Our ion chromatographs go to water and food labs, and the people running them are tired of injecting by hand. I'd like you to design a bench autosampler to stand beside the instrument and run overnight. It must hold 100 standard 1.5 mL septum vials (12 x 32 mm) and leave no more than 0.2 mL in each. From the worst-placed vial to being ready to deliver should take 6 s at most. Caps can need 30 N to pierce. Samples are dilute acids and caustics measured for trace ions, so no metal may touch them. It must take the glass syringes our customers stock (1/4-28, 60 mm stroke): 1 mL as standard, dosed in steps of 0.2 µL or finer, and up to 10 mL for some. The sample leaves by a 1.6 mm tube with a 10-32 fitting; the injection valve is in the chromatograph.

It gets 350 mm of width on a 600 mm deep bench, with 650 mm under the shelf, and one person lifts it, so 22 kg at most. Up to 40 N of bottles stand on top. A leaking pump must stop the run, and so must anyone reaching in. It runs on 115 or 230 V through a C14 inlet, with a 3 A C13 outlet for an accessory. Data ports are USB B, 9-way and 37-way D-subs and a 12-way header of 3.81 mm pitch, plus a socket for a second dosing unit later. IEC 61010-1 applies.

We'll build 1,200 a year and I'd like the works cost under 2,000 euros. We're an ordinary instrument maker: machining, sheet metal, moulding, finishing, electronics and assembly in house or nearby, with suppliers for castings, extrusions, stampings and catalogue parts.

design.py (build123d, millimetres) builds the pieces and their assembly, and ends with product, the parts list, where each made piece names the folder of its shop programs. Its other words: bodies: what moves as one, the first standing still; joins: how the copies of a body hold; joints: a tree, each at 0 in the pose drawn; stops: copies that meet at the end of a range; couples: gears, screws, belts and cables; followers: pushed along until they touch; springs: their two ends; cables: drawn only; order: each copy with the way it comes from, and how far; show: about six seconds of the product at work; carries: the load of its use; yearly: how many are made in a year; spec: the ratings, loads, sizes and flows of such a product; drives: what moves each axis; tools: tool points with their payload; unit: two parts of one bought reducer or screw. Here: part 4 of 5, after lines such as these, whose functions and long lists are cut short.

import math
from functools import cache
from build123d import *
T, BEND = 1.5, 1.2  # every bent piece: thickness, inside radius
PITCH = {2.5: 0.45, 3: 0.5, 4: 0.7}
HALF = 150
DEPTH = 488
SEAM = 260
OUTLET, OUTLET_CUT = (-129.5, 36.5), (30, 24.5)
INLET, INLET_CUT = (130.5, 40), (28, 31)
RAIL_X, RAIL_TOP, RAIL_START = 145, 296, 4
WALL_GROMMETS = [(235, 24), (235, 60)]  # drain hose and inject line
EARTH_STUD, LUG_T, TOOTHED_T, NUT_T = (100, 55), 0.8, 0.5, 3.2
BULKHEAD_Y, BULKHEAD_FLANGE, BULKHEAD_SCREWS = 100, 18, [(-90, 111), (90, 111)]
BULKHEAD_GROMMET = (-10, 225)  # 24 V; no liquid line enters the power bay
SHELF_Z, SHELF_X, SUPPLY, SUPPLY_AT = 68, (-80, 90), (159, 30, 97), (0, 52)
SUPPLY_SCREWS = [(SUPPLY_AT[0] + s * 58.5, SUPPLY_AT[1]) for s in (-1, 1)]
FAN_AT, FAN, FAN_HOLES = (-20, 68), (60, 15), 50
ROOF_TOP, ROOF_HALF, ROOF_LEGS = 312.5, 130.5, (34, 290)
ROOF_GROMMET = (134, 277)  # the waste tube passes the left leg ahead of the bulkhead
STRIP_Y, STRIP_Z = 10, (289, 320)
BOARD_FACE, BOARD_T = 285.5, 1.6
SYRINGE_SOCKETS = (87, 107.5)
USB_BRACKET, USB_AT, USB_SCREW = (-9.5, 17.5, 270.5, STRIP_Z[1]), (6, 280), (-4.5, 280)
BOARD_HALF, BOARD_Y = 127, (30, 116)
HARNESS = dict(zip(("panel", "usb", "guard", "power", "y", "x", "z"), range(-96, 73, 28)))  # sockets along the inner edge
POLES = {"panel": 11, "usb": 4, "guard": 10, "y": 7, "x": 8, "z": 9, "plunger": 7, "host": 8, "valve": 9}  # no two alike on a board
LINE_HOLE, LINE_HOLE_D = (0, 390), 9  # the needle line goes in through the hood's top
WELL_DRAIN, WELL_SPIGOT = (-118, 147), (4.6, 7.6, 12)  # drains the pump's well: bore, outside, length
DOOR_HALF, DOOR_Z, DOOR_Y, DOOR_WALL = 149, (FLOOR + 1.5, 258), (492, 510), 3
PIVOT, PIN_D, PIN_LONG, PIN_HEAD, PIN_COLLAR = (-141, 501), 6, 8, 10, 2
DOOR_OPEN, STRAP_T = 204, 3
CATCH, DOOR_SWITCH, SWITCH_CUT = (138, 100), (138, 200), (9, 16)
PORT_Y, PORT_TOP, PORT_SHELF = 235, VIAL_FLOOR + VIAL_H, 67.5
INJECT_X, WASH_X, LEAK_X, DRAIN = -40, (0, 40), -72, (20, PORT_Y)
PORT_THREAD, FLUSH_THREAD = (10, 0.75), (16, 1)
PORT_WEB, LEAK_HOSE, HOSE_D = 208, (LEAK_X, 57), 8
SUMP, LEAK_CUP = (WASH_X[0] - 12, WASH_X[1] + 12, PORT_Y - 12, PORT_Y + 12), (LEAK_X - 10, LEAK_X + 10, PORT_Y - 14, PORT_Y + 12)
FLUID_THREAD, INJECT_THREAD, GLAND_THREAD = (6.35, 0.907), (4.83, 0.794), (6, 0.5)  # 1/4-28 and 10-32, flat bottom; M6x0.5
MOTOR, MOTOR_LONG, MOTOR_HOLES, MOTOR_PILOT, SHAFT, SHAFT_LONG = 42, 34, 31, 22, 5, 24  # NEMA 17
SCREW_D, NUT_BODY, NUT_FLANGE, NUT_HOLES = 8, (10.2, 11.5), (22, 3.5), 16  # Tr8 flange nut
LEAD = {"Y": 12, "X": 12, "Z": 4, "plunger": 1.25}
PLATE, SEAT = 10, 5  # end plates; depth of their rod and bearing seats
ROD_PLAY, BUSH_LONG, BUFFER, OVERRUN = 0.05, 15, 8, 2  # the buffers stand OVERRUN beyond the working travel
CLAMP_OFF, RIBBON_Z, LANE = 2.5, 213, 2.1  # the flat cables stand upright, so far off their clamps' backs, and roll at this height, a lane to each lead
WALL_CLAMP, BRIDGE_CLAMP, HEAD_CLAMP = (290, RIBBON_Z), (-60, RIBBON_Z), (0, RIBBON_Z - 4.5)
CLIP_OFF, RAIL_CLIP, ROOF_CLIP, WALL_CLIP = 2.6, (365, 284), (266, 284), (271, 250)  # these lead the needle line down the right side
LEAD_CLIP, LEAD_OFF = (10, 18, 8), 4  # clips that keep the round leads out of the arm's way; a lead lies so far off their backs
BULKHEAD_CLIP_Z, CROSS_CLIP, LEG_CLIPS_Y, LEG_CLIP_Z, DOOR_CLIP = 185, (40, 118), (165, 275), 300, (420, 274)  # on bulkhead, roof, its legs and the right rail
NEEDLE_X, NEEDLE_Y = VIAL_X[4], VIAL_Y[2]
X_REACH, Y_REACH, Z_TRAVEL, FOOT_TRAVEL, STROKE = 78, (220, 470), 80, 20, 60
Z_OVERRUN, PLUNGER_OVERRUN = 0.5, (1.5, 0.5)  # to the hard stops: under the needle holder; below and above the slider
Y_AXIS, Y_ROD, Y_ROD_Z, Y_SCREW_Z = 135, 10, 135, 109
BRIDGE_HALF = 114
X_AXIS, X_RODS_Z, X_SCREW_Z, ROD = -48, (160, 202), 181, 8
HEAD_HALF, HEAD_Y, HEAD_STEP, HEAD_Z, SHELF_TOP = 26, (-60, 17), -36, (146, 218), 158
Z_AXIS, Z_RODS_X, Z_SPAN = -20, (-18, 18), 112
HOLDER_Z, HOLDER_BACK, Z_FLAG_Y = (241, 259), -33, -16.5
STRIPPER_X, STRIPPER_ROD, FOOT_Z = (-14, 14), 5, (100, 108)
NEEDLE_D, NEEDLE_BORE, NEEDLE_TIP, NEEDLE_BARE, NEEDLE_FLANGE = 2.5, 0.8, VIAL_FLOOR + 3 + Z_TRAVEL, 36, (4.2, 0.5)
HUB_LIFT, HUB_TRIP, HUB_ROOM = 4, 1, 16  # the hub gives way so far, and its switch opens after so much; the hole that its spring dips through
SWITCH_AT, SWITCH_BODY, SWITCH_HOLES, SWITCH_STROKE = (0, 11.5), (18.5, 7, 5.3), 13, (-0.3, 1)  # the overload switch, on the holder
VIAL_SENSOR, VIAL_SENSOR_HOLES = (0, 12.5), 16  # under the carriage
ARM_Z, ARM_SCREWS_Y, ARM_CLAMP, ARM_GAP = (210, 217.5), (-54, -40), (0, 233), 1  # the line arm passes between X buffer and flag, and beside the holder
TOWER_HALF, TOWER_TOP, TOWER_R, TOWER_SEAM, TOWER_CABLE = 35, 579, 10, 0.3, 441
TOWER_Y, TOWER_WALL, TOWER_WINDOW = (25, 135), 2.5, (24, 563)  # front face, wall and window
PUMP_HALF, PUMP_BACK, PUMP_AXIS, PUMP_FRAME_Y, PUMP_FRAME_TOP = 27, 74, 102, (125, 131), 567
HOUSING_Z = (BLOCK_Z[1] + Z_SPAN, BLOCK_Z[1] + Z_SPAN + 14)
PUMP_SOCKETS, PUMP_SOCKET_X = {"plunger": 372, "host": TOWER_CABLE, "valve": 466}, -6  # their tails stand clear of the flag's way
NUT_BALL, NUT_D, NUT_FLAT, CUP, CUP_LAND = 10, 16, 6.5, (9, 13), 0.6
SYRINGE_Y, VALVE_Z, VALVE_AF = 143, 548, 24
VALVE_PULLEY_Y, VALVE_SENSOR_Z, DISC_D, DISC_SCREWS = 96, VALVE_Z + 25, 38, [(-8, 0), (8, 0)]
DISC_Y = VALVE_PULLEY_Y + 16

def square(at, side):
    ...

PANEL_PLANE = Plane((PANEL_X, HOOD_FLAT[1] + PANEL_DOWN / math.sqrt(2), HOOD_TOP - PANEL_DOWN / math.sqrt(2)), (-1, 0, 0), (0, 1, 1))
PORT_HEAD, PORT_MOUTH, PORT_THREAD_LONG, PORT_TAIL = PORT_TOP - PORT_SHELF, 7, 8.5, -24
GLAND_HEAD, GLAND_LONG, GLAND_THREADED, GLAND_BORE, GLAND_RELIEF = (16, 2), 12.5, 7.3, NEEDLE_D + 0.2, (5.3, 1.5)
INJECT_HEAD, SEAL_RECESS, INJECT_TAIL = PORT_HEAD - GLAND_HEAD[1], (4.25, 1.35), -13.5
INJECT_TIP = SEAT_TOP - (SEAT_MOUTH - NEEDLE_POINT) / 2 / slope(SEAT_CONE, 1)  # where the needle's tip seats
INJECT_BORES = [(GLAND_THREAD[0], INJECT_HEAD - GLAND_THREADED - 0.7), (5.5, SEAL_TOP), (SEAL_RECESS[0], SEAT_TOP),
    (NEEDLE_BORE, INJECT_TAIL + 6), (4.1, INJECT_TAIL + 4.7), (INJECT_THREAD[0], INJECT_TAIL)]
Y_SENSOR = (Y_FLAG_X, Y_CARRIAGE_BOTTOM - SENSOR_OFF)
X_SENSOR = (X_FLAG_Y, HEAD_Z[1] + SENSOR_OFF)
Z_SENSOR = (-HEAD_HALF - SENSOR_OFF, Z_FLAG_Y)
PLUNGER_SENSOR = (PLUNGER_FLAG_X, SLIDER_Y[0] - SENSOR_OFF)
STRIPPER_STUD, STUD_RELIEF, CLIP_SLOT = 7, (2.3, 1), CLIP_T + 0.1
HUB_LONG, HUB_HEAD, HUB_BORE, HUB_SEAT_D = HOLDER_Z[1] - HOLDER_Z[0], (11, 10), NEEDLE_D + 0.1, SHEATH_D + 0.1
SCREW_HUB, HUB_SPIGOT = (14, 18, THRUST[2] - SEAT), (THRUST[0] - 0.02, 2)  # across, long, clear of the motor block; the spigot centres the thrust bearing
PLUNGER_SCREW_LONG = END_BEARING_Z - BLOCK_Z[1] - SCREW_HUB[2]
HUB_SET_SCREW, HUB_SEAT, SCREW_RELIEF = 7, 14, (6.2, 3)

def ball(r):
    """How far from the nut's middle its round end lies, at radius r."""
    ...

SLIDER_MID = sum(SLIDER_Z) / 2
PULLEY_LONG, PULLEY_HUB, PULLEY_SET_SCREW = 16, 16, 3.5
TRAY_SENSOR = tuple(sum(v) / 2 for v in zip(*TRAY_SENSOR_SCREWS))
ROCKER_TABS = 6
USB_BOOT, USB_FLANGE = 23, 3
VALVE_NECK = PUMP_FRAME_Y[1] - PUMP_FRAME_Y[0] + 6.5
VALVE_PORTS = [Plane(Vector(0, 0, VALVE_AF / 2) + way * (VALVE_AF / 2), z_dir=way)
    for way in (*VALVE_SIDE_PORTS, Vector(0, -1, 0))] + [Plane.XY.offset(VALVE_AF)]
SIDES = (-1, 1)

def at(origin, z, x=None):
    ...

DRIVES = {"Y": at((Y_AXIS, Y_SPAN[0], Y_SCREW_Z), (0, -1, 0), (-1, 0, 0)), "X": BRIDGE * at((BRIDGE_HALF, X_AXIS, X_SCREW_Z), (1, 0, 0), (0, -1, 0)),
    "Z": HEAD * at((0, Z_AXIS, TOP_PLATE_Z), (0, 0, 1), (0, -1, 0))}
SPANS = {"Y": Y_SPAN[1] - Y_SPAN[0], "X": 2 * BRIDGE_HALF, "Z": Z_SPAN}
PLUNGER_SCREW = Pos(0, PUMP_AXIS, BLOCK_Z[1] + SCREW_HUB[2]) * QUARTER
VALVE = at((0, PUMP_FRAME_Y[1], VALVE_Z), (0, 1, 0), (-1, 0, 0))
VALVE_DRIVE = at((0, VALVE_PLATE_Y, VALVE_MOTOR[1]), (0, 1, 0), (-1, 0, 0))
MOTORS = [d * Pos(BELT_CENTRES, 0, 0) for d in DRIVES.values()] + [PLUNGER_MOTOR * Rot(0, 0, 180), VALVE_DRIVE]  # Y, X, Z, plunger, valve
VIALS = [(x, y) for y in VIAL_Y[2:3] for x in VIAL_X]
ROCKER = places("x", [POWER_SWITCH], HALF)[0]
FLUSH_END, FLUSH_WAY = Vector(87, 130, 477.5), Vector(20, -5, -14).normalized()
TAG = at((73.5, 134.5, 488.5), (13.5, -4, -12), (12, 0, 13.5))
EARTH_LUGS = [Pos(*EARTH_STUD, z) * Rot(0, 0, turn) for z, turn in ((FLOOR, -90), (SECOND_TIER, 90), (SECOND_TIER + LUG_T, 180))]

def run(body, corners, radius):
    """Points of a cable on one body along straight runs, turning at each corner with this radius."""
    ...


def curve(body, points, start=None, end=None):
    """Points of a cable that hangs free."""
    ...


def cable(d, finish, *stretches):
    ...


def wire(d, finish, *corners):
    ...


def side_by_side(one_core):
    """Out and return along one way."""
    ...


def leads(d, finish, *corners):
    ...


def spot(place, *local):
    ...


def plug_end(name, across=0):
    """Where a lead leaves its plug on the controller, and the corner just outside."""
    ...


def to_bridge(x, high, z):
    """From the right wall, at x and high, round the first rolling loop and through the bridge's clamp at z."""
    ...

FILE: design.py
def flat_cable(name, across, lane, onward):
    """Two cores of a flat cable: from the controller to the right wall, folded down to its lane, round the level loop to the bridge, and onward."""
    x_wall, z, fold = HALF - T - CLAMP_OFF, RIBBON_Z + lane * LANE, 150 + lane * LANE
    (start, out), high = plug_end(name, across), z + 32
    return side_by_side(cable(1.2, "light grey plastic",
        run("frame", [start, out, (*out[:2], high), (x_wall, out[1], high), (x_wall, fold, high), (x_wall, fold, z), (x_wall, WALL_CLAMP[0] + 8, z)], 5),
        to_bridge(x_wall, z, z), onward(z)))


def to_head(z, corners, radius, drop=0):
    """Along the bridge, drop lower round the second rolling loop, through the head's clamp, and on by corners about the needle's line."""
    low = z - drop
    return (run("bridge", [(BRIDGE_LANE, NY - 80, z), (BRIDGE_LANE, LOOP_Y, z), (30, LOOP_Y, z)], 12)
            + run("bridge", [(0, LOOP_Y, low), (NX - 66, LOOP_Y, low), (NX - 66, NY + BEHIND, low), (NX - 45, NY + BEHIND, low)], 17)
            + run("head", [(NX + x, NY + y, high) for x, y, high in [(-8, BEHIND, low), *corners]], radius))


def to_holder(z, start, end, drop=0):
    """To the head, along the line arm, and up through its clamp at y = start into the third rolling loop, which comes down at y = end."""
    x, low = HEAD_HALF + T + CLAMP_OFF, z - drop
    loop = [(NX + x, NY + start, ARM_CLAMP[1] + 20), (NX + x, NY + start, LOOP_TOP), (NX, NY + end, LOOP_TOP), (NX, NY + end, LOOP_TOP - x / 2 - 1)]
    return (to_head(z, [(BESIDE, BEHIND, low), (BESIDE, -20, low), (x, start, low), (x, start, ARM_CLAMP[1] + 8)], 6, drop)
            + run("head", loop, x / 2))


def coil(axis, radius, pitch, sixths):
    """Points of a heat-set coil of tube along the z of axis, six to a turn."""
    return [spot(axis, radius * math.cos(k * math.pi / 3), radius * math.sin(k * math.pi / 3), pitch * k / 6) for k in range(sixths + 1)]


def lug_end(k):
    """The corner before an earth lug, and the mouth of its barrel."""
    return [spot(EARTH_LUGS[k], x, 0, 2.2) for x in (35, 16)]


def mains(finish, pole, side):
    """One core: from the inlet to its pole of the power switch, and from there to the supply."""
    (x, y, low), (_, _, high) = (spot(ROCKER, -side * ROCKER_TABS / 2, s * ROCKER_TABS / 2, -17) for s in SIDES)
    start, z = INLET[0] + 7 * side, TERMINAL[pole]
    return [wire(2.4, finish, (start, INLET_BACK, INLET[1]), (start, y, INLET[1]), (118, y, 105), (118, y, low), (x, y, low)),
        wire(2.4, finish, (x, y, high), (110 + 3 * side, y, high), (113 + 3 * side, TERMINAL_Y, z), (TERMINAL_X, TERMINAL_Y, z))]


MOTOR_SOCKET = (0, MOTOR / 2 + 5, 5 - MOTOR_LONG)
SOCKET_OF = dict(zip(("Y", "X", "Z", "plunger", "valve"), (spot(m, *MOTOR_SOCKET) for m in MOTORS)))
PUMP_PLUG_Y = PUMP_BACK - BOARD_T - 10
TERMINAL_X, TERMINAL_Y = SUPPLY_AT[0] + SUPPLY[0] / 2 - 3, SUPPLY_AT[1] - 3
TERMINAL = dict(zip(("L", "N", "E", "0 V", "24 V"), (SHELF_Z + T + z for z in (18, 28, 38, 58, 78))))
VALVE_MOUTH = [spot(VALVE * VALVE_PORTS[k].location, 0, 0, 11) for k in (1, 0, 3)]  # left, right, front
STORE_COIL = coil(at((0, 166, 440), (0, 1, 0), (1, 0, 0)), 28, 2.4, 28)
INLET_BACK, OUTLET_BACK = T + 30, T + 24
NX, NY = NEEDLE_X, NEEDLE_Y
LOOP_Y, LOOP_TOP = NY - 98, 302

BEHIND, BESIDE = HEAD_Y[0] - CLAMP_OFF, HEAD_HALF + 5.5  # the leads' way round the carriage
BRIDGE_LANE, LINE_Z = BRIDGE_HALF + PLATE + CLAMP_OFF, RIBBON_Z + 3 * LANE
RAIL_LANE, ROOF_LANE, WALL_LANE = (outer - T - CLIP_OFF for outer in (RAIL_X, ROOF_HALF, HALF))
BULKHEAD_LEAD, ROOF_LEAD, LEG_LEAD, RAIL_LEAD = BULKHEAD_Y + T + LEAD_OFF, *(outer - T - LEAD_OFF for outer in (ROOF_TOP, ROOF_HALF, RAIL_X))
WASTE_GUTTER, WASTE_DROP = -140, -119

# Mains, 115 or 230 V: fused C14 inlet > power switch (both cores) > supply and accessory outlet (3 A), all inside the power bay. Wires 0.75 mm2.
# Earth: the inlet's wire lies alone under the stud's first nut; supply and outlet each have their own wire and lug under the second.
# The other sheets are earthed through their screws: the threads and the faces under the heads are masked against the powder.
# 24 V, 6.5 A, from the supply to the controller on the only VH plug, fused 4 A there: three DRV8825 at 1 A a phase, the fan, by the braided cable the pump board, and fused 1.1 A the 37-way port.
# 5 V, 1 A, from the controller's converter: microcontroller, RS-232 and USB bridges, relays, light barriers, leak, tray and vial sensors, display.
# Y motor and barrier: controller's Y driver and input, round leads. X and Z motors and barriers: X and Z drivers and inputs, two flat cables through the rolling loops.
# Overload switch and vial sensor: inputs CRASH and VIAL, in the Z cable. Z stops when the switch opens; in the inject port that is how it finds the seat.
# The microcontroller gives the arm's drivers 1 A to move, 0.5 A to hold and none at rest or after a leak, and resets them after a fault.
# The fan draws room air in at the door, over the vials and then the drivers, and blows it out through the power bay and the rear vents.
# Plunger and valve motors and barriers: two DRV8825 and two inputs on the pump board, which makes its own 5 V and listens on the syringe bus.
# The plunger's driver gives 0.5 A for syringes up to 1 mL: 75 N at the nut, 40 N at the plunger after detent and guide, so 18 bar over the tip's drag.
# The pump board raises it to 1 A (150 N, 88 N at the plunger) only for larger syringes, up to 10 mL.
# Door switch: one contact holds the three arm drivers asleep while the door is open, the other holds them in reset; the microcontroller compares the two.
# The drivers report faults to their microcontrollers. The machine has no stop button and no brakes.
BRAID = (run("frame", [(0, PUMP_PLUG_Y, TOWER_CABLE), (0, TOWER_Y[0] - 1, TOWER_CABLE)], 20)
    + curve("frame", [(-1, 6, 436), (-9, -10, 420), (-21, -18, 397), (-27.5, -20, 367), (-25, -20, 339), (-15, -19, 312), (2, -18, 290),
        (30, -17, 268), (62, -18, 258), (85, -15, 262), (91, 0, 274), (SYRINGE_SOCKETS[0], BOARD_Y[0] - 11, BOARD_FACE - 4.5)], (-0.2, -1, -0.55), (0, 1, 0)))
CABLES = [
    cable(5.5, "black fabric", BRAID), cable(6.2, "black rubber", BRAID[:3]), cable(6.2, "black rubber", BRAID[-3:]),  # with shrink sleeves on its ends
    cable(1.4, "red plastic", BRAID[:-1], run("frame", [(89, 7, 277), (82, 13, 278.5), (82, BOARD_Y[0] - 11, 278.5)], 5)),  # its 24 V core leaves the sleeve short of the plug
    cable(1.6, "translucent white plastic", curve("frame",
        [VALVE_MOUTH[0], (-43, 141, 520), (-68, 125, 497), (-88, 100, 465), (-103, 70, 430), (-113.5, 48, 406), (-123, 28, 385), (-132.5, 11, 371),
            (-137, -1, 357), (-134, -4, 337), (-135, -3, 317)], (-0.87, 0, -0.5)),
        run("frame", [(-137.5, -1, 302), (-141.5, 2, 287), (WASTE_GUTTER, 40, 284), (WASTE_GUTTER, *ROOF_GROMMET), (WASTE_DROP, *ROOF_GROMMET),
            (WASTE_DROP, ROOF_GROMMET[0], 76), (WASTE_DROP, 180, 72), (-110, 249.5, 70), (-90, 249.5, 56), (DRAIN[0], 249.5, 56),
            (DRAIN[0], PORT_Y + 6, 41)], 7)),  # waste: in under the strip's end, above the top frame to the sample compartment, and down to the sump
    cable(2.4, "translucent white plastic", curve("frame",
        [VALVE_MOUTH[1], (45, 142, 516), tuple(TAG.position), tuple(FLUSH_END), tuple(FLUSH_END + FLUSH_WAY * 25)], (0.87, 0, -0.5))),  # flush
    cable(1.6, "translucent white plastic", run("frame", [VALVE_MOUTH[2], (0, 176, VALVE_Z), (28, STORE_COIL[0][1], 500), (28, STORE_COIL[0][1], 470)], 6),
        curve("frame", [*STORE_COIL, (10, 205, 472), (6, 290, 478), (0, 365, 477)], (0, 0, -1), (0, 1, 0)),
        run("frame", [(0, 372, 477), (*LINE_HOLE, 477), (*LINE_HOLE, 410), (118, 405, 325), (RAIL_LANE, 405, RAIL_CLIP[1]), (RAIL_LANE, 335, RAIL_CLIP[1]),
            (ROOF_LANE, 305, ROOF_CLIP[1]), (ROOF_LANE, 230, ROOF_CLIP[1]), (116, 230, WALL_CLIP[1]), (WALL_LANE, 230, WALL_CLIP[1]),
            (WALL_LANE, WALL_CLIP[0] + 20, WALL_CLIP[1])], 9),
        to_bridge(WALL_LANE, WALL_CLIP[1], LINE_Z), to_holder(LINE_Z, 0, 0, drop=2 * LANE),
        run("needle", [(NX, NY, HOLDER_Z[1] + HUB_HEAD[1] + z) for z in (12, 11)], 5)),  # needle line, FEP, 1.2 mL: it rolls with the flat cables
    wire(1.6, "beige plastic", (INJECT_X, PORT_Y, PORT_SHELF + INJECT_TAIL - 8), (INJECT_X, PORT_Y, 40.2), (INJECT_X - 18, PORT_Y + 9, 40.2),
        (-82, PORT_Y + 9, 40.2), (-88, PORT_Y + 5, 60), (-120, *WALL_GROMMETS[1]), (-HALF - 1, *WALL_GROMMETS[1])),  # to the injection valve
    wire(HOSE_D, "translucent white plastic", (DRAIN[0] - 16, *WALL_GROMMETS[0]), (-HALF - 1, *WALL_GROMMETS[0])),  # drain
    wire(HOSE_D, "translucent white plastic", (*WELL_DRAIN, ROOF_TOP - WELL_SPIGOT[2]), (*WELL_DRAIN, 105), (LEAK_X, 183, LEAK_HOSE[1]),
        (LEAK_X, LEAK_CUP[2] + 2, LEAK_HOSE[1])),  # from the pump's well to the leak sensor's cup
    *[core for colour, pole, side in (("brown", "L", -1), ("blue", "N", 1)) for core in mains(colour + " plastic", pole, side)],
    wire(2.4, "green plastic", (INLET[0], INLET_BACK, INLET[1] + 7), (INLET[0], 43, INLET[1] + 7), (EARTH_STUD[0] + 8, 43, INLET[1] + 7),
        (EARTH_STUD[0], 20, 34), *lug_end(0)),
    wire(2.4, "green plastic", (TERMINAL_X, TERMINAL_Y, TERMINAL["E"]), (104, TERMINAL_Y, TERMINAL["E"]), (104, 90, 80), *lug_end(1)),
    wire(2.4, "green plastic", (OUTLET[0], OUTLET_BACK, OUTLET[1] + 2), (OUTLET[0], 68, OUTLET[1] + 2), (-95, 68, 20), *lug_end(2)),
    *[wire(2.4, colour + " plastic", *((OUTLET[0] + side * dx, y, OUTLET[1] - 2) for dx, y in ((7, OUTLET_BACK), (7, 29), (2.6, 38), (2.6, 55 - 2 * side))),
        (x, 42 - 2 * side, 52), (x, TERMINAL_Y + 2, TERMINAL[pole]), (TERMINAL_X, TERMINAL_Y + 2, TERMINAL[pole]))
      for colour, pole, side, x in (("brown", "L", 1, 95), ("blue", "N", -1, 99))],  # accessory outlet
    *[wire(2.2, colour + " plastic", (TERMINAL_X, TERMINAL_Y, TERMINAL[pole]), (96 + dx, TERMINAL_Y, TERMINAL[pole]), (96 + dx, 80, 225 - dx),
        (BULKHEAD_GROMMET[0] + dx, 80, 225 - dx), (BULKHEAD_GROMMET[0] + dx, 128, 225), *plug_end("power", dx - 3)[::-1])
      for colour, pole, dx in (("red", "24 V", -2.4), ("black", "0 V", 2.4))],
    *leads(1.2, "black plastic", (FAN_AT[0] + 10, FAN_AT[1] + 29, SEAM - FAN[1]), (FAN_AT[0] + 10, 88, 227.5), (BULKHEAD_GROMMET[0], 115, 227.5),
        (HARNESS["power"] + 4, 128, 240), *plug_end("power", 4)[::-1]),
    *leads(1.8, "grey plastic", *plug_end("y", -4), (HARNESS["y"] - 4, 128, 240), (HARNESS["y"] - 4, BULKHEAD_LEAD, 200), (HARNESS["y"] - 4, BULKHEAD_LEAD, 60),
        (SOCKET_OF["Y"][0] - 30, SOCKET_OF["Y"][1], 60), (*SOCKET_OF["Y"][:2], 60), SOCKET_OF["Y"]),
    *leads(1.2, "grey plastic", *plug_end("y", 5), (HARNESS["y"] + 5, 128, 240), (HARNESS["y"] + 5, BULKHEAD_LEAD, 200), (HARNESS["y"] + 5, BULKHEAD_LEAD, 54),
        (60, 156, 54), (Y_SENSOR[0] + 4, 146, 54), (Y_SENSOR[0] + 4, 146, Y_SENSOR[1] - 3.2)),
    *flat_cable("x", -2.5, 1, lambda z: run("bridge",
        [(BRIDGE_LANE, NY - 80, z), (BRIDGE_LANE, NY - 93, z), (72, NY - 93, z), (72, NY - 93, 146), (*SOCKET_OF["X"][:2], 146), SOCKET_OF["X"]], 5)),
    *flat_cable("x", 2.5, 2, lambda z: run("bridge",
        [(BRIDGE_LANE, NY - 72, z), (BRIDGE_LANE, NY - 80, z), (109, NY - 80, z), (109, NY - 80, 238), (109, NY + X_SENSOR[0] - 4, 238),
            (109, NY + X_SENSOR[0] - 4, X_SENSOR[1] + 3.2)], 4.2)),
    *flat_cable("z", -7.5, -3, lambda z: to_head(z, [(14, BEHIND, z), (23.5, -70, z), (23.5, -70, SOCKET_OF["Z"][2] - 4)], 4.2)),
    *flat_cable("z", -2.5, -2, lambda z: to_head(z,
        [(13, BEHIND, z), (13, -72, z), (13, -72, 227), (-30, -72, 227), (-30, -72, 262), (Z_SENSOR[0], Z_FLAG_Y - 6, 262)], 4.2)),
    *flat_cable("z", 7.5, -1, lambda z: to_head(z,
        [(BESIDE, BEHIND, z), (BESIDE, VIAL_SENSOR[1], z), (BESIDE, VIAL_SENSOR[1], HEAD_Z[0] - 1.5), (11, VIAL_SENSOR[1], HEAD_Z[0] - 1.5)], 6)),
    *flat_cable("z", 2.5, 0, lambda z: to_holder(z, 5, SWITCH_AT[1])
        + run("holder", [(NX, NY + SWITCH_AT[1], HOLDER_Z[1] + SWITCH_BODY[2] + high) for high in (5, 0)], 5)),
    *leads(1.2, "grey plastic", *plug_end("guard", 6), (HARNESS["guard"] + 6, CROSS_CLIP[1], ROOF_LEAD), (CROSS_CLIP[0] + 20, CROSS_CLIP[1], ROOF_LEAD),
        (LEG_LEAD, CROSS_CLIP[1], LEG_CLIP_Z), (LEG_LEAD, ROOF_LEGS[1], LEG_CLIP_Z), (RAIL_LEAD, DOOR_CLIP[0] - 15, DOOR_CLIP[1]),
        (RAIL_LEAD, 458, DOOR_CLIP[1]), (120, 458, DOOR_CLIP[1]), (120, 458, 246),
        (DOOR_SWITCH[0], 458, 236), (DOOR_SWITCH[0], 458, DOOR_SWITCH[1]), (DOOR_SWITCH[0], DEPTH - 18, DOOR_SWITCH[1])),
    *leads(1.2, "grey plastic", *plug_end("guard", -6), (HARNESS["guard"] - 6, 128, 240), (HARNESS["guard"] - 6, BULKHEAD_LEAD, 205),
        (HARNESS["guard"] - 6, BULKHEAD_LEAD, 72), (LEAK_X, 200, 72), (LEAK_X, PORT_Y - 7, 72)),
    *leads(1.2, "grey plastic", *plug_end("guard"), (HARNESS["guard"], 128, 240), (HARNESS["guard"], BULKHEAD_LEAD, 205), (HARNESS["guard"], BULKHEAD_LEAD, 60),
        (92, 190, 60), (92, 225, 60), (TRAY_SENSOR[0], 225, 62), (TRAY_SENSOR[0], TRAY_SENSOR[1] - 4, 62)),
    *leads(1.2, "light grey plastic", *plug_end("panel"), (-LEG_LEAD, 128, LEG_CLIP_Z), (-LEG_LEAD, 305, LEG_CLIP_Z), (-80, 400, 360),
        spot(PANEL_PLANE.location, 50, 0, -16)),
    *leads(1.6, "black plastic", (USB_AT[0], STRIP_Y - T + USB_BOOT, USB_AT[1]), (USB_AT[0], 40, USB_AT[1]), (14, 60, 268), (14, 100, 268),
        (-40, 110, 268), (HARNESS["usb"], 127, 268), (HARNESS["usb"], 127, BOARD_FACE - 3), plug_end("usb")[0]),
    *leads(1.8, "grey plastic", (-10, PUMP_PLUG_Y, PUMP_SOCKETS["plunger"]), (-10, 52, PUMP_SOCKETS["plunger"]), (0, 52, SOCKET_OF["plunger"][2]),
        SOCKET_OF["plunger"]),
    *leads(1, "grey plastic", (0, PUMP_PLUG_Y, PUMP_SOCKETS["plunger"]), (0, 56, PUMP_SOCKETS["plunger"]), (31.1, 56, 400),
        (31.1, PLUNGER_SENSOR[1], 443), (24, PLUNGER_SENSOR[1], HOUSING_Z[0] - 9), (PLUNGER_SENSOR[0] + 6, PLUNGER_SENSOR[1], HOUSING_Z[0] - 9)),
    *leads(1.8, "grey plastic", (-10, PUMP_PLUG_Y, PUMP_SOCKETS["valve"]), (-10, 52, PUMP_SOCKETS["valve"]), (0, 52, VALVE_Z + 7),
        (*SOCKET_OF["valve"][:2], VALVE_Z + 7), SOCKET_OF["valve"]),
    *leads(1, "grey plastic", (0, PUMP_PLUG_Y, PUMP_SOCKETS["valve"]), (0, 55, PUMP_SOCKETS["valve"]), (16, 55, VALVE_SENSOR_Z - 3),
        (16, DISC_Y - 3, VALVE_SENSOR_Z - 3), (3.2, DISC_Y - 3, VALVE_SENSOR_Z - 3)),
]


# ---------------------------------------------------------------- The product

def each(name, *numbers):
    return [f"{name}-{k}" for k in numbers]


def span(name, first, last):
    return each(name, *range(first, last + 1))


def one(*names):
    return [f"{name}-1" for name in names]


def made(names, material, finish, **more):
    return {name: {"folder": name.lower().replace(" ", "_"), "material": material, "finish": finish, **more} for name in names}


def unit(name, finish, material, grams, *threads, **more):
    return {"bought": name, "finish": finish, "material": material, "grams": grams, **({"threads": list(threads)} if threads else {}), **more}


def thread(male, size, start, end):
    d, pitch = size if isinstance(size, tuple) else (size, PITCH[size])
    return {"male": male, "d": d, "pitch": pitch, "from": list(start), "to": list(end)}


def standard(name, *pieces):
    return {piece: {"bought": name} for piece in pieces}


def put(copies, way, travel=20):
    way = {"+x": [1, 0, 0], "-x": [-1, 0, 0], "+y": [0, 1, 0], "-y": [0, -1, 0], "+z": [0, 0, 1], "-z": [0, 0, -1]}.get(way, way) if isinstance(way,
        str) else [round(v, 4) for v in way]
    return {"put": [copies] if isinstance(copies, str) else copies, "from": way, "travel": travel}


def group(name, first, *steps):
    return {"group": name, "steps": [{"put": [first] if isinstance(first, str) else first}, *steps]}


def wound(copy):
    return {"put": [copy], "in_place": "wound"}


def tied(copy):
    return {"put": [copy], "in_place": "tied"}


def bearing(k):
    return [f"Inner ring-{k}", f"Outer ring-{k}"]


def motor(k):
    return [f"Motor-{k}", f"Rotor-{k}"]


def to_all(copies, base, how):
    return [[c, base, how] for c in copies]


def belt_set(k):
    """Both pulleys of arm axis k, lying in their belt."""
    return group(f"belt {k}", each("Pulley", 2 * k - 1, 2 * k), wound(f"Belt-{k}"))


def belt_steps(k, way, *sides):
    """The pulleys go on their shafts together with the belt; then their set screws."""
    return [put(f"@belt {k}", way), *[put(c, side, 10) for c, side in zip(each("Set screw", 2 * k - 1, 2 * k), sides)]]


GREY, PALE, BLACK, TAN = "#d4d5d2 plastic", "#dcdcda paint", "black plastic", "#cdb98f plastic"
STEPPER = "stepper motor NEMA 17 x 34, 1.8 degrees, 1 A, 0.26 N m"
VALVE_NAME, SYRINGE_NAME = "rotary distribution valve, 4 ports 1/4-28, PTFE plug", "glass syringe 1 mL, 60 stroke, 1/4-28, PTFE tip"
SWITCH_NAME = "sealed snap-action switch with leads, 30 V 0.1 A, M3 holes 13 apart"
PULLEY_THREAD = thread(False, 3, (PULLEY_HUB / 2, 0, PULLEY_SET_SCREW), (SHAFT / 2, 0, PULLEY_SET_SCREW))
PORT_MALE = thread(True, PORT_THREAD, (0, 0, -T), (0, 0, -PORT_THREAD_LONG))
THRUST_NAME = "thrust ball bearing F10-18M, 10 x 18 x 5.5"
PLUNGER_THREAD = (SCREW_D, LEAD["plunger"])
PLUGS = {"power": "Power plug-1", "panel": "Panel plug-1", "usb": "USB lead plug-1", "guard": "Guard plug-1", "y": "Short plug-1", "x": "Harness plug-1",
    "z": "Long plug-1", "plunger": "Short plug-2", "host": "Harness plug-2", "valve": "Long plug-2"}
SOCKET_NAMES = {"power": "Power socket", "panel": "Panel socket", "usb": "USB lead socket", "guard": "Guard socket", "y": "Y socket", "x": "Harness socket",
    "z": "Z socket", "plunger": "Plunger socket", "host": "Upright socket", "valve": "Valve socket"}
X_AT, Z_AT = [0, NEEDLE_Y + X_AXIS, X_SCREW_Z], [NEEDLE_X, NEEDLE_Y + Z_AXIS, HOLDER_Z[0]]
SEATED = PORT_SHELF + INJECT_TIP - NEEDLE_TIP  # Z as the needle meets the inject port's seat

PIECES = {
    **made(["Base", "Left wall", "Right wall", "Top frame"], "steel DC01", PALE),
    **made(["Rear panel", "Bulkhead", "Supply shelf", "Card tray", "Strip", "Roof", "Deck", "Valve motor plate", "Spring cap", "Flag", "Sensor disc",
        "Belt guard", "Line arm"], "galvanised steel DX51D", "galvanised steel"),
    **made(["USB bracket"], "stainless steel 304", "stainless steel"),
    **made(["Port bracket", "Hinge strap"], "steel DC01", PALE),
    **made(["Top cover", "Left shell", "Right shell", "Door"], "ABS V0", GREY),
    **made(["Window"], "acrylic", "clear"),
    **made(["Drip tray"], "PP", "#8b9096 plastic"), **made(["Vial tray"], "PP", "#e9e9e4 plastic"),
    **made(["Approval label", "Outlet label", "Rating label", "Port label"], "PET", "#dededb plastic"),
    **made(["Y motor plate", "Post", "Y carriage", "Drive plate", "Idle plate", "X carriage", "Top plate", "Needle holder", "Pump frame",
        "Motor block", "End housing", "Tower spacer", "Tower foot", "Tower stud"], "aluminium 6061-T6", "aluminium"),
    **made(["Fork", "Slider", "Nut cup"], "acetal (POM)", BLACK),
    **made(["Stripper foot"], "acetal (POM)", BLACK, threads=[thread(False, 3, (x, 0, FOOT_Z[1]), (x, 0, FOOT_Z[0])) for x in STRIPPER_X]),
    **made(["Plunger nut"], "acetal (POM)", "white plastic", threads=[thread(False, PLUNGER_THREAD, (0, 0, -ball(CUP[0] / 2)), (0, 0, ball(CUP[0] / 2)))]),
    **made(["Needle"], "PPSU", TAN, set=True), **made(["Needle sheath"], "stainless steel 316", "stainless steel"),
    **made(["Waste port"], "PPSU", TAN, threads=[PORT_MALE]),
    **made(["Flush port"], "PPSU", TAN, threads=[thread(True, FLUSH_THREAD, (0, 0, -T), (0, 0, -PORT_THREAD_LONG))]),
    **made(["Inject port"], "PPSU", TAN, threads=[PORT_MALE, thread(False, GLAND_THREAD, (0, 0, INJECT_HEAD), (0, 0, INJECT_BORES[0][1])),
        thread(False, INJECT_THREAD, (0, 0, INJECT_TAIL), (0, 0, INJECT_BORES[-2][1]))]),
    **made(["Port gland"], "PPSU", TAN, threads=[thread(True, GLAND_THREAD, (0, 0, -GLAND_RELIEF[1]), (0, 0, -GLAND_THREADED))]),
    **made(["Y rod", "X rod", "Z rod", "Hinge pin", "Needle hub"], "stainless steel 303", "stainless steel"),
    **made(["Stripper rod"], "stainless steel 303", "stainless steel", threads=[thread(True, 3, (0, 0, -STUD_RELIEF[1]), (0, 0, -STRIPPER_STUD))]),
    **made(["Plunger screw"], "stainless steel 303", "stainless steel",
        threads=[thread(True, PLUNGER_THREAD, (0, 0, SCREW_HUB[1] + SCREW_RELIEF[1]), (0, 0, PLUNGER_SCREW_LONG))]),
    **made(["Stripper spring", "Needle spring", "Preload spring"], "stainless steel 304", "stainless steel"),
    **made(["Controller", "Pump board"], "FR4", "green plastic"),
    # An M3 tapped in 1.5 sheet has three turns, which strip at about 1,500 N. Set screws, studs and the arm's screws take threadlocker
    **standard("ISO7045 M3x6", "Wall screw", "Bulkhead screw", "Frame screw", "Panel screw", "Strip screw", "Supply screw", "Board screw",
        "Deck screw", "Flag screw", "Cap screw", "Disc screw", "Guard screw", "Arm screw"), **standard("ISO7045 M3x5", "Valve plate screw"),
    **standard("ISO7045 M3x8", "Upper hinge screw", "Barrier screw", "Shell screw", "Slider screw", "Vial sensor screw"),
    **standard("ISO7045 M3x10", "Nut screw", "Drip tray screw", "Lower hinge screw", "Switch screw"), **standard("ISO7045 M3x12", "Pump frame screw"),
    **standard("ISO4762 M3x14", "Motor screw"), **standard("ISO4762 M3x25", "Tie screw"), **standard("ISO7045 M3x20", "Fan screw"),
    **standard("ISO7045 M4x6", "Card screw"), **standard("ISO7045 M4x8", "Foot screw", "Cover screw"), **standard("NYLON M4", "Sealing washer"),
    "USB screw": {"bought": "ISO7045 M2.5x6", "finish": "blackened steel"},
    **standard("ISO4762 M4x10", "Post screw"), **standard("ISO4762 M4x12", "Rod screw", "Strap screw"),
    **standard("ISO4762 M4x14", "Bridge screw", "Tower foot screw"),
    **standard("ISO4762 M4x18", "Tower screw"), **standard("ISO4762 M4x20", "Stud screw"), **standard("STANDOFF M3x4", "Wall standoff"),
    "Needle seal": {"bought": "ORING 2.4x1", "material": "rubber FKM"}, "Foot seal": {"bought": "ORING 5x1", "material": "rubber EPDM"},
    **standard("ISO4026 M3x4", "Set screw"), **standard("ISO4035 M10x0.75", "Port nut"),
    **standard("ISO4032 M4", "Earth nut"),
    **standard("CLINCH M4", "Clinch nut"), **standard("STUD M4x15", "Earth stud"), **standard("STANDOFF M3x24", "Board standoff"),
    **standard("STANDOFF M3x32", "Valve standoff"),
    **standard("DIN6799 4", "E-clip"), **standard("DIN6799 7", "Hub clip"), **standard("MAGNET 8x3", "Magnet"), **standard("BEARING 625", "Inner ring", "Outer ring"),
    **standard("ISO2338 4x12", "Dowel"),
    "Power switch": unit("snap-in rocker switch, two poles, 250 V 6 A", BLACK, "PA6", 5),
    "Thrust bearing": unit(THRUST_NAME, "steel", "steel", 3.5), "Thrust ring": unit(THRUST_NAME, "steel", "steel", 1.9),
    "Wave spring": unit("wave spring washer for a 16 bearing bore, 2.3 free, 45 N at 1.6", "steel", "spring steel", 0.2),
    "Z stop": unit("nylon spacer 8 x 13 x 2.5", "white plastic", "PA6", 0.2), "Slider stop": unit("nylon spacer 8 x 13 x 20", "white plastic", "PA6", 1.9),
    "Flush port nut": unit("plastic lock nut M16x1", "white plastic", "PP", 0.6, thread(False, FLUSH_THREAD, (0, 0, 0), (0, 0, 5))),
    "Line plug": unit("slit rubber grommet for a 9 hole and a 1.6 tube", "light grey rubber", "rubber", 0.7),
    "Motor": unit(STEPPER, "black paint", "steel", 170, *(thread(False, 3, (x, y, 0), (x, y, -5.5)) for x, y in square((0, 0), MOTOR_HOLES))),
    "Rotor": unit(STEPPER, "steel", "steel", 55),
    **{f"{axis} {part}": unit(f"lead screw Tr8x{LEAD[axis]} x {SPANS[axis]} with turned ends and flange nut", finish, material, grams)
       for axis in "YXZ" for part, finish, material,
       grams in (("screw", "stainless steel", "stainless steel", round(0.31 * SPANS[axis] + 5)), ("nut", BLACK, "acetal", 3))},
    "Pulley": unit("timing pulley 2GT, 20 teeth, bore 5", "aluminium", "aluminium", 6, PULLEY_THREAD),
    "Valve pulley": unit("timing pulley 2GT, 40 teeth, bore 5, one flange, two face holes M3", "aluminium", "aluminium", 17, PULLEY_THREAD,
        *(thread(False, 3, (x, y, PULLEY_LONG), (x, y, PULLEY_LONG - 6)) for x, y in DISC_SCREWS)),
    "Belt": unit("timing belt 130-2GT-6", "black rubber", "rubber", 1), "Valve belt": unit("timing belt 122-2GT-6", "black rubber", "rubber", 1),
    "Bush": unit("polymer plain bush 8 x 10 x 15", "#d9c86a plastic", "acetal", 0.6),
    "Y bush": unit("polymer plain bush 10 x 12 x 15", "#d9c86a plastic", "acetal", 0.8),
    "Stripper bush": unit("polymer plain bush 5 x 7 x 12", "#d9c86a plastic", "acetal", 0.3),
    "Hub bush": unit("polymer plain bush with flange 8 x 10 x 15", "#d9c86a plastic", "acetal", 0.7),
    "Spring sleeve": unit("nylon shoulder spacer 8.2 x 10 x 17, flange 14", "white plastic", "PA6", 0.6),
    "Y buffer": unit("rubber buffer ring 10 x 16 x 8", "black rubber", "rubber", 1),
    "X buffer": unit("rubber buffer ring 8 x 14 x 8", "black rubber", "rubber", 1),
    "Z buffer": unit("rubber buffer ring 8 x 13 x 9", "black rubber", "rubber", 1),
    "Foot": unit("rubber foot 22 x 9 with steel washer", "black rubber", "rubber", 4),
    "Grommet": unit("rubber grommet for a 12 hole", "black rubber", "rubber", 0.5),
    "Blanking grommet": unit("closed rubber grommet for a 12 hole", "black rubber", "rubber EPDM", 0.9),
    "Overload switch": unit(SWITCH_NAME, BLACK, "PBT", 1), "Switch plunger": unit(SWITCH_NAME, "white plastic", "acetal", 0.1),
    "Vial sensor": unit("reflective optical sensor 5 V with lead, range 70, background suppressed", BLACK, "PBT", 3),
    "Light barrier": unit("slotted light barrier sensor 5 V with leads, gap 3.2", BLACK, "PBT", 3),
    "Tray sensor": unit("reflective optical sensor 5 V with lead", BLACK, "PBT", 5),
    "Leak sensor": unit("optical liquid sensor 5 V, M10x0.75", "#d8b46a plastic", "PPSU", 8, PORT_MALE),
    "Door switch": unit("snap-in door switch with shrouded plunger, two contacts 30 V 1 A, 4 travel", BLACK, "PA6", 6),
    "Mains inlet": unit("snap-in mains inlet IEC 60320 C14, 250 V, with two fuses T 5 A", BLACK, "PA6", 22),
    "Accessory outlet": unit("snap-in mains outlet IEC 60320 C13, 250 V", "#232126 plastic", "PA6", 12),
    "Switch boot": unit("insulating boot for a 19 x 13 rocker", "black rubber", "silicone", 2),
    "Outlet boot": unit("insulating boot for a C13 outlet", "black rubber", "silicone", 7),
    "Earth terminal": unit("ring terminal M4", "tin", "copper", 1), "Toothed washer": unit("toothed lock washer DIN 6798 A, M4", "zinc steel", "steel", 0.12),
    "Power supply": unit("enclosed power supply, 85 to 264 V in, 24 V 150 W out", "aluminium", "aluminium", 480,
        *(thread(False, 3, (x - SUPPLY_AT[0], 0, 0), (x - SUPPLY_AT[0], 0, 6)) for x, _ in SUPPLY_SCREWS)),
    "Fan": unit("fan 60 x 15, 24 V 1.5 W", BLACK, "PBT", 40),
    "Display and keypad": unit("display module 240 x 128 with membrane keypad, 5 V 1 W", "#5d6670 plastic", "PC", 260),
    "Compartment connector": unit("D-sub connector, 37 ways, right angle", "#2e2c2b paint", "steel", 24),
    "Serial connector": unit("D-sub connector, 9 ways, right angle", "#2e2c2b paint", "steel", 9),
    "Relay header": unit("terminal header connector, 12 ways, pitch 3.81", "#1f4a33 plastic", "PA6", 4),
    "Syringe socket": unit("Micro-Fit socket, 10 ways, right angle", BLACK, "PA6", 2), "Syringe plug": unit("Micro-Fit plug, 10 ways, keyed", BLACK, "PA6", 2),
    **{name: unit(f"XH socket, {POLES[lead]} ways, " + ("right angle" if lead in HARNESS else "upright"), "white plastic", "PA6", 1)
        for lead, name in SOCKET_NAMES.items() if lead in POLES},
    **{copy[:-2]: unit(f"XH plug, {POLES[lead]} ways, keyed", "white plastic", "PA6", 1) for lead, copy in PLUGS.items() if lead in POLES},
    "Power socket": unit("VH socket, 4 ways, right angle, 10 A", "white plastic", "PA6", 2),
    "Power plug": unit("VH plug, 4 ways, keyed, 10 A", "white plastic", "PA6", 2),
    "USB socket": unit("panel socket USB type B with lead", "nickel", "brass", 12),
    "Cable clamp": unit("adhesive flat cable clamp", "white plastic", "PA6", 2), "Tube clip": unit("adhesive tube clip", "white plastic", "PA6", 2),
    "Lead clip": unit("adhesive cable clip", "white plastic", "PA6", 0.8),
    "Valve body": unit(VALVE_NAME, TAN, "PTFE", 30, thread(True, PORT_THREAD, (0, 0, -2), (0, 0, -VALVE_NECK)),
        *(thread(False, FLUID_THREAD, tuple(p.origin), tuple(p.origin - p.z_dir * 6)) for p in VALVE_PORTS)),
    "Valve stem": unit(VALVE_NAME, "stainless steel", "stainless steel", 7),
    "Syringe barrel": unit(SYRINGE_NAME, "clear", "glass", 14, thread(True, FLUID_THREAD, (0, 0, 0), (0, 0, 6))),
    "Syringe plunger": unit(SYRINGE_NAME, "stainless steel", "stainless steel", 8, thread(False, 3, (0, 0, 0), (0, 0, 5.5))),
    "Thumbscrew": unit("knurled thumbscrew M3x12", "stainless steel", "stainless steel", 3, thread(True, 3, (0, 0, 0), (0, 0, -12))),
    "Line fitting": unit("flangeless tube fitting 1/4-28 with ferrule", "#e6dfc6 plastic", "PP", 1, thread(True, FLUID_THREAD, (0, 0, 2), (0, 0, -4.4))),
    "Flush line fitting": unit("flangeless tube fitting 1/4-28 with ferrule for a 2.4 tube", "#e6dfc6 plastic", "PP", 1,
        thread(True, FLUID_THREAD, (0, 0, 2), (0, 0, -4.4))),
    "Flush fitting": unit("tube fitting 1/4-28 with ferrule, for the flush bottle", "#e6dfc6 plastic", "PP", 1),
    "Tube tag": unit("clip-on tube tag", "#d8d6cf plastic", "PP", 0.2),
    "Inject fitting": unit("flangeless tube fitting 10-32 with ferrule", "#e6dfc6 plastic", "PP", 0.5, thread(True, INJECT_THREAD, (0, 0, 2), (0, 0, -4.4))),
    "Drain elbow": unit("silicone hose elbow, 7.5 to 5 bore", "white plastic", "silicone", 1),
    "Hose tie": unit("cable tie 2.5", "white plastic", "PA6", 0.2), "Cable tie": unit("cable tie 2.5", "white plastic", "PA6", 0.1),
    "Vial": unit("sample vial 1.5 mL, 12 x 32, with septum cap", "clear", "glass", 4, prop=True),
}

BODIES = {
    "frame": one("Base"),
    "door": one("Door", "Window", "Magnet"),
    "bridge": one("Y carriage", "Drive plate", "Idle plate", "Fork", "Y nut", "Flag") + span("Dowel", 1, 2) + span("Y bush", 1, 2) + span("Bridge screw", 1,
        4) + span("X rod", 1, 2) + span("X buffer", 1, 2) + span("Nut screw", 1, 2) + span("Flag screw", 1, 2)
    + ["Motor-2", "Belt-2", "Light barrier-2", "Cable clamp-2", "Wave spring-2"] + span("Motor screw", 5, 8) + span("Barrier screw", 3, 4) + span("Outer ring", 3,
        4) + span("Rod screw", 5, 8),
    "head": one("X carriage", "Top plate", "Z buffer", "Z stop", "Belt guard", "X nut", "Line arm", "Vial sensor") + span("Arm screw", 1, 2)
    + span("Vial sensor screw", 1, 2) + span("Guard screw", 1, 4) + span("Bush", 1, 4) + span("Z rod", 1, 2) + span("Stripper bush", 1,
        2) + span("Stripper spring", 1, 2) + span("Nut screw", 3, 4) + span("Flag screw", 3, 4)
    + ["Flag-2", "Motor-3", "Belt-3", "Light barrier-3", "Cable clamp-3", "Cable clamp-4", "Wave spring-3"] + span("Motor screw", 9, 12) + span("Barrier screw", 5,
        6) + span("Outer ring", 5, 6) + span("Rod screw", 9, 12),
    "holder": one("Needle holder", "Z nut", "Hub bush", "Needle spring", "Overload switch") + span("Switch screw", 1, 2) + span("Bush", 5, 6)
    + span("Nut screw", 5, 6) + ["Flag-3"] + span("Flag screw", 5, 6),
    "needle": one("Needle hub", "Needle", "Needle sheath", "Line fitting", "Spring sleeve", "Hub clip"),
    "switch plunger": one("Switch plunger"),
    "stripper": one("Stripper foot") + span("Stripper rod", 1, 2) + span("E-clip", 1, 4),
    **{f"{axis} screw": [f"{axis} screw-1", f"Pulley-{2 * k - 1}", f"Set screw-{2 * k - 1}"] + each("Inner ring", 2 * k - 1, 2 * k)
        for k, axis in enumerate("YXZ", 1)},
    **{f"{axis} rotor": [f"Rotor-{k}", f"Pulley-{2 * k}", f"Set screw-{2 * k}"] for k, axis in enumerate("YXZ", 1)},
    "slider": one("Slider", "Plunger nut", "Syringe plunger", "Thumbscrew") + span("Nut cup", 1, 2) + ["Flag-4"] + span("Slider screw", 1, 2),
    "plunger screw": ["Plunger screw-1", "Rotor-4", "Set screw-9", "Inner ring-7", "Thrust ring-1"],
    "valve stem": one("Valve stem", "Valve pulley", "Sensor disc") + ["Set screw-8"] + span("Disc screw", 1, 2),
    "valve rotor": ["Rotor-5", "Pulley-7", "Set screw-7"],
}

FIXED_BEARINGS = {1: "Y motor plate-1", 3: "Drive plate-1", 5: "Top plate-1"}
BOARD_PARTS = one("Compartment connector", "Serial connector", "Relay header") + span("Syringe socket", 1, 2) + one(*map(SOCKET_NAMES.get, HARNESS))
PUMP_BOARD_PARTS = one(*map(SOCKET_NAMES.get, PUMP_SOCKETS))

JOINS = [
    *to_all(span("Clinch nut", 1, 4) + one("Earth stud"), "Base-1", "press"), *to_all(span("Clinch nut", 5, 13), "Roof-1", "press"),
    *to_all(span("Wall standoff", 1, 2), "Left wall-1", "press"), *to_all(span("Wall standoff", 3, 4), "Right wall-1", "press"),
    *to_all(span("Board standoff", 1, 6), "Card tray-1", "press"), *to_all(span("Valve standoff", 1, 4), "Valve motor plate-1", "press"),
    *to_all(one("Mains inlet", "Accessory outlet"), "Base-1", "snap"), *to_all(one("Door switch", "Power switch"), "Right wall-1", "snap"),
    ["Switch boot-1", "Power switch-1", "press"], ["Outlet boot-1", "Accessory outlet-1", "press"],
    ["Grommet-1", "Roof-1", "snap"], ["Grommet-2", "Bulkhead-1", "snap"], *to_all(span("Grommet", 3, 4), "Left wall-1", "snap"),
    ["Blanking grommet-1", "Rear panel-1", "snap"], ["Grommet-5", "Deck-1", "snap"], ["Line plug-1", "Top cover-1", "snap"],
    *to_all(one("Approval label", "Outlet label", "Rating label"), "Rear panel-1", "glue"),
    *to_all(one("Port label", "Display and keypad", "Tube clip"), "Top cover-1", "glue"),
    *to_all(one("Window", "Magnet"), "Door-1", "glue"),
    *[[f"Cable clamp-{k}", base, "glue"] for k, base in enumerate(one("Right wall", "Drive plate", "X carriage", "Line arm"), 1)],
    *[[f"Tube clip-{k}", base, "glue"] for k, base in enumerate(one("Top frame", "Roof", "Right wall"), 2)],
    *to_all(span("Lead clip", 1, 2), "Bulkhead-1", "glue"), *to_all(span("Lead clip", 3, 7), "Roof-1", "glue"), ["Lead clip-8", "Top frame-1", "glue"],
    *to_all(BOARD_PARTS, "Controller-1", "solder"), *to_all(PUMP_BOARD_PARTS, "Pump board-1", "solder"),
    *[[copy, f"{SOCKET_NAMES[lead]}-1", "press"] for lead, copy in PLUGS.items()],
    ["Syringe plug-1", "Syringe socket-1", "press"],
    ["Drain elbow-1", "Drip tray-1", "press"], ["Hose tie-1", "Drain elbow-1", "tie"], ["Vial tray-1", "Drip tray-1", "rests"],
    *to_all(span("Vial", 1, len(VIALS)), "Vial tray-1", "rests"),
    *[[f"Outer ring-{k}", seat, "press"] for k, seat in FIXED_BEARINGS.items()],
    *[[f"Inner ring-{k}", f"{axis} screw-1", "press"] for k, axis in enumerate(["Y", "Y", "X", "X", "Z", "Z", "Plunger"], 1)],
    *to_all(span("Y bush", 1, 2) + span("Dowel", 1, 2), "Y carriage-1", "press"), *to_all(span("Bush", 1, 4) + span("Stripper bush", 1, 2), "X carriage-1", "press"),
    *to_all(span("Bush", 5, 6) + one("Hub bush"), "Needle holder-1", "press"), ["Hub clip-1", "Needle hub-1", "snap"],
    *to_all(span("Y buffer", 1, 2), "Y rod-1", "press"), *to_all(span("X buffer", 1, 2), "X rod-2", "press"), ["Z buffer-1", "Z rod-2", "press"],
    ["Z stop-1", "Z rod-1", "press"], ["Slider stop-1", "Z rod-4", "press"], ["Needle sheath-1", "Needle hub-1", "glue"],
    *[[f"E-clip-{k}", f"Stripper rod-{2 - k % 2}", "snap"] for k in range(1, 5)],
]


def hinge(name, on, place):
    frame = Plane(place)
    return {"name": name, "type": "hinge", "on": on, "moves": name, "at": [round(v, 3) for v in frame.origin], "axis": [round(v) for v in frame.z_dir]}


CARRIERS = {"Y": "frame", "X": "bridge", "Z": "head"}
JOINTS = [
    {"name": "Y", "type": "slide", "on": "frame", "moves": "bridge", "at": [Y_AXIS, NEEDLE_Y - 39, Y_ROD_Z], "axis": [0, 1, 0],
        "range": [y + s * OVERRUN - NEEDLE_Y for s, y in zip(SIDES, Y_REACH)]},
    {"name": "X", "type": "slide", "on": "bridge", "moves": "head", "at": X_AT, "axis": [1, 0, 0],
        "range": [s * (X_REACH + OVERRUN) - NEEDLE_X for s in SIDES]},
    {"name": "Z", "type": "slide", "on": "head", "moves": "holder", "at": Z_AT, "axis": [0, 0, 1], "range": [-Z_TRAVEL - Z_OVERRUN, OVERRUN]},
    {"name": "overload", "type": "slide", "on": "holder", "moves": "needle", "at": [NEEDLE_X, NEEDLE_Y, HOLDER_Z[0]], "axis": [0, 0, 1], "range": [0, HUB_LIFT]},
    {"name": "overload switch", "type": "slide", "on": "holder", "moves": "switch plunger", "axis": [0, -1, 0], "range": list(SWITCH_STROKE),
        "at": [NEEDLE_X, NEEDLE_Y + SWITCH_AT[1], HOLDER_Z[1] + SWITCH_BODY[2] / 2]},
    {"name": "stripper", "type": "slide", "on": "head", "moves": "stripper", "at": [NEEDLE_X, NEEDLE_Y, HEAD_Z[0]], "axis": [0, 0, 1],
        "range": [-FOOT_TRAVEL, OVERRUN]},
    {"name": "plunger", "type": "slide", "on": "frame", "moves": "slider", "at": [0, PUMP_AXIS, SLIDER_MID], "axis": [0, 0, 1],
        "range": [-STROKE - PLUNGER_OVERRUN[0], PLUNGER_OVERRUN[1]]},
    {**hinge("valve stem", "frame", VALVE), "name": "valve", "range": [-120, 120]},
    # The magnet holds the door shut; open, it stays where the hand leaves it
    {"name": "door", "type": "hinge", "on": "frame", "moves": "door", "at": [*PIVOT, DOOR_Z[0]], "axis": [0, 0, 1], "range": [0, DOOR_OPEN],
        "holds_by": "hand"},
    *[hinge(f"{axis} screw", CARRIERS[axis], DRIVES[axis]) for axis in "YXZ"],
    *[hinge(f"{axis} rotor", CARRIERS[axis], place) for axis, place in zip("YXZ", MOTORS)],
    hinge("plunger screw", "frame", PLUNGER_SCREW), hinge("valve rotor", "frame", VALVE_DRIVE),
]

ORDER = [
    *[belt_set(k) for k in (1, 2, 3)], group("Z screw", "Z screw-1", put(bearing(6), "-z")),
    group("holder", "Needle holder-1", put(span("Bush", 5, 6) + one("Hub bush"), "-z"), put("Z nut-1", "+z"), put(span("Nut screw", 5, 6), "+z"), put("Flag-3", "-x"),
        put(span("Flag screw", 5, 6), "-x")),
    group("Z top", "Top plate-1", put(bearing(5), "-z"), put(motor(3), "-z", 30), put(span("Motor screw", 9, 12), "+z"), put("Light barrier-3", "-z"),
        put(span("Barrier screw", 5, 6), "-z")),
    group("stripper", "Stripper foot-1", put(span("Stripper rod", 1, 2), "+z"), put(span("Stripper spring", 1, 2), "+z", 160)),
    group("needle", "Needle hub-1", put("Needle sheath-1", "-z"), put("Needle-1", "+z", 145)),
    group("head", "X carriage-1", put(span("Bush", 1, 2), "+x"), put(span("Bush", 3, 4), "-x"), put(span("Stripper bush", 1, 2), "+z"),
        put("Wave spring-3", "+z"), put("X nut-1", "+x"), put(span("Nut screw", 3, 4), "+x"), put("Flag-2", "+z"), put(span("Flag screw", 3, 4), "+z"),
        put("Cable clamp-3", "-y"), put(span("Z rod", 1, 2), "+z"), put(span("Rod screw", 9, 10), "-z"), put("Z stop-1", "+z", 120),
        put("@Z screw", "+z"), put("@holder", "+z", 80), put("Z buffer-1", "+z"), put("@Z top", "+z", 70), put(span("Rod screw", 11, 12), "+z"),
        *belt_steps(3, "+z", "+y", "-x"), put("Belt guard-1", "+z", 35), put(span("Guard screw", 1, 2), "-x"), put(span("Guard screw", 3, 4), "+x"),
        put("@needle", "+z", 150), put("Needle spring-1", "-z", 120), put("Spring sleeve-1", "-z", 120), put("Hub clip-1", "+y"),
        put("Vial sensor-1", "-z"), put(span("Vial sensor screw", 1, 2), "-z"), put("@stripper", "-z", 130), put(span("E-clip", 1, 4), "+y"),
        put(one("Overload switch", "Switch plunger"), "+y"), put(span("Switch screw", 1, 2), "+z"), put("Line fitting-1", "+z"),
        put("Line arm-1", "+x"), put(span("Arm screw", 1, 2), "+x"), put("Cable clamp-4", "+x")),
    group("Y carriage", "Y carriage-1", put("Y bush-1", "-y"), put("Y bush-2", "+y"), put("Y nut-1", "-y"), put(span("Nut screw", 1, 2), "-y"),
        put("Flag-1", "-z"), put(span("Flag screw", 1, 2), "-z"), put(span("Dowel", 1, 2), "-x")),
    group("idle end", "Idle plate-1", put("Wave spring-2", "+x"), put("Fork-1", "-x"), put(span("Bridge screw", 3, 4), "+x")),
    group("bridge", "Drive plate-1", put(bearing(3), "-x"), put("@Y carriage", "+x"), put(span("Bridge screw", 1, 2), "-x"), put(motor(2), "-x", 30),
        put(span("Motor screw", 5, 8), "+x"), put("Light barrier-2", "-x"), put(span("Barrier screw", 3, 4), "-x"), put(span("X rod", 1, 2), "-x"),
        put(span("Rod screw", 5, 6), "+x"), put("X buffer-1", "-x", 240), put("X screw-1", "-x", 35), put("@head", "-x", 160),
        put("X buffer-2", "-x"), put(bearing(4), "-x"), put("@idle end", "-x"), put(span("Rod screw", 7, 8), "-x"), *belt_steps(2, "+x", "+z", "+z"), put("Cable clamp-2", "+x")),
    group("front post", "Post-1", put("Wave spring-1", "-y")),
    group("stage", "Y motor plate-1", put(bearing(1), "+y"), put(motor(1), "+y", 30), put(span("Motor screw", 1, 4), "-y"),
        put("Light barrier-1", "+y"), put(span("Barrier screw", 1, 2), "+y"), put("Y rod-1", "+y"), put("Rod screw-1", "-y"),
        put("Y buffer-1", "+y", 345), put("Y screw-1", "+y", 35), put("@bridge", "+y", 280), put("Y buffer-2", "+y"), put(bearing(2), "+y"),
        put("@front post", "+y"), put("Rod screw-3", "+y"), *belt_steps(1, "-y", "+z", "+z")),
    group("idle rail", "Y rod-2", put("Post-2", "-y"), put("Post-3", "+y"), put("Rod screw-2", "-y"), put("Rod screw-4", "+y")),
    group("ports", "Port bracket-1", put(one("Inject port", "Waste port", "Flush port", "Leak sensor"), "+z", 38),
        put(span("Port nut", 1, 3) + one("Flush port nut"), "-z", 32), put("Needle seal-1", "+z"), put("Port gland-1", "+z"), put("Inject fitting-1", "-z"),
        put("Tray sensor-1", "-z"), put(span("Deck screw", 7, 8), "-z")),
    group("deck", "Deck-1", put("Grommet-5", "-x"), put("Drip tray-1", "+z"), put(span("Drip tray screw", 1, 2), "+z"), put("Drain elbow-1", "-z"),
        tied("Hose tie-1"), put("@ports", "+z", 40), put(span("Deck screw", 5, 6), "+z")),
    group("loaded tray", "Vial tray-1", put(span("Vial", 1, len(VIALS)), "+z", 30)),
    group("supply", "Supply shelf-1", put("Power supply-1", "+z"), put(span("Supply screw", 1, 2), "-z")),
    group("bulkhead", "Bulkhead-1", put("Grommet-2", "+y"), put(span("Lead clip", 1, 2), "+y"), put("@supply", "-y"), put(span("Bulkhead screw", 5, 6), "+y")),
    group("left wall", "Left wall-1", put(span("Grommet", 3, 4), "-x"), put(span("Wall standoff", 1, 2), "-x")),
    group("right wall", "Right wall-1", put("Door switch-1", "+y", 25), put(["Cable clamp-1", "Tube clip-4"], "-x"), put(span("Wall standoff", 3, 4), "+x"),
        put("Power switch-1", "+x", 25), put("Switch boot-1", "-x")),
    group("top frame", "Top frame-1", put("Fan-1", "-z"), put(span("Fan screw", 1, 4), "-z", 25), put(["Tube clip-2", "Lead clip-8"], "-x")),
    group("card tray", "Card tray-1", put(span("Board standoff", 1, 6), "-z", 30)),
    group("controller", "Controller-1", put(BOARD_PARTS, "-z")),
    group("roof", "Roof-1", put(span("Clinch nut", 5, 11), "-z"), put(span("Clinch nut", 12, 13), "+y", 10),
        put(["Grommet-1", "Tube clip-3", *span("Lead clip", 6, 7)], "-x"), put(span("Lead clip", 4, 5), "+x"), put("Lead clip-3", "-z")),
    group("door", "Door-1", put(one("Window", "Magnet"), "-y", 25), put("Hinge pin-1", "-z"), put("Hinge pin-2", "+z")),
    group("USB", "USB bracket-1", put("USB socket-1", "-y", 25), put("USB screw-1", "-y")),
    group("rear panel", "Rear panel-1", put("Blanking grommet-1", "+z"), put(one("Approval label", "Outlet label", "Rating label"), "-y")),
    group("cover", "Top cover-1", put("Display and keypad-1", PANEL_PLANE.z_dir, 25), put("Port label-1", "-y"), put("Tube clip-1", "+x", 10),
        put("Line plug-1", "+z", 10)),
    group("floating nut", "Plunger nut-1", put("Nut cup-1", "-z"), put("Nut cup-2", "+z")),
    group("slider", "Slider-1", put("@floating nut", "-y", 30), put("Flag-4", "-y"), put(span("Slider screw", 1, 2), "-y"), put("Plunger screw-1", "-z", 125)),
    group("end housing", "End housing-1", put("Light barrier-4", "-z"), put(span("Barrier screw", 7, 8), "-z"), put(span("Z rod", 3, 4), "-z"),
        put(span("Rod screw", 13, 14), "+z")),
    group("valve", ["Valve body-1", "Valve stem-1"], put(one("Syringe barrel", "Syringe plunger"), "-z"),
        *[put(copy, Plane(VALVE * VALVE_PORTS[k].location).z_dir) for copy, k in (("Flush line fitting-1", 0), ("Line fitting-2", 1), ("Line fitting-3", 3))]),
    group("valve pulley", "Valve pulley-1", put("Sensor disc-1", "+y"), put(span("Disc screw", 1, 2), "+y")),
    group("valve drive", "Valve motor plate-1", put(span("Valve standoff", 1, 4), "-y", 40), put("Light barrier-5", "+x", 35),
        put(span("Valve plate screw", 5, 6), "-z", 85), put(motor(5), "-y", 30), put(span("Valve plate screw", 1, 4), "+y", 40),
        put("Pulley-7", "+y", 35), put("Set screw-7", "-x", 30)),
    group("pump board", "Pump board-1", put(PUMP_BOARD_PARTS, "-y")),
    group("tower foot", "Tower foot-1", put(span("Foot seal", 1, 2), "-z")),
    group("tower", "Motor block-1", put(motor(4), "-z", 30), put(span("Motor screw", 13, 16), "+z"), put(one("Thrust bearing", "Thrust ring"), "+z"),
        put("Slider stop-1", "+z"), put("@slider", "+z"),
        put("@end housing", "+z", 130), put(bearing(7), "+z"), put("Preload spring-1", "+z"), put("Spring cap-1", "+z"),
        put(span("Cap screw", 1, 3), "+z"), put("Set screw-9", "-y"),  # tightened once the spring holds the screw on its thrust bearing
        put("Pump frame-1", "+y", 30), put(span("Pump frame screw", 1, 4), "+y"), put("@tower foot", "-z", 45),
        put(span("Tower foot screw", 1, 2), "+y"), put("@valve", "+y", 45), put("Port nut-4", "-y", 35), put("Thumbscrew-1", "-z"),
        put("@valve pulley", "-y", 25), put("Set screw-8", "-x", 10), {"put": ["@valve drive"], "path": [[0, 0, 6], [0, -60, 0]]},
        wound("Valve belt-1"), put(span("Pump frame screw", 5, 8), "+y"), put("@pump board", "-y"), put(span("Board screw", 7, 10), "-y"),
        put([PLUGS[lead] for lead in PUMP_SOCKETS], "-y"), put("Left shell-1", "-x", 40), tied("Cable tie-1"), put(span("Tower spacer", 1, 2), "+x", 35),
        put("Right shell-1", "+x", 40), put(span("Shell screw", 1, 4), "-x"), put(span("Shell screw", 5, 8), "+x")),
    {"put": ["Base-1"]}, put(span("Clinch nut", 1, 4), "+z"), put("Earth stud-1", "-z"), put(span("Foot", 1, 4), "-z"), put(span("Foot screw", 1, 4), "-z"),
    put(one("Mains inlet", "Accessory outlet"), "-y", 40), put("Outlet boot-1", "+y"),
    *[put(copy, "+z") for copy in ("Earth terminal-1", "Toothed washer-1", "Earth nut-1", "Earth terminal-2", "Earth terminal-3", "Toothed washer-2", "Earth nut-2")],
    put("@deck", "+z", 30), put(span("Deck screw", 1, 4), "+z"), put("@stage", "+z", 100), put("@idle rail", "-x", 40),
    put(span("Post screw", 1, 6), "-z"), put("Hinge strap-1", "-z"), put(span("Strap screw", 1, 2), "-z"),
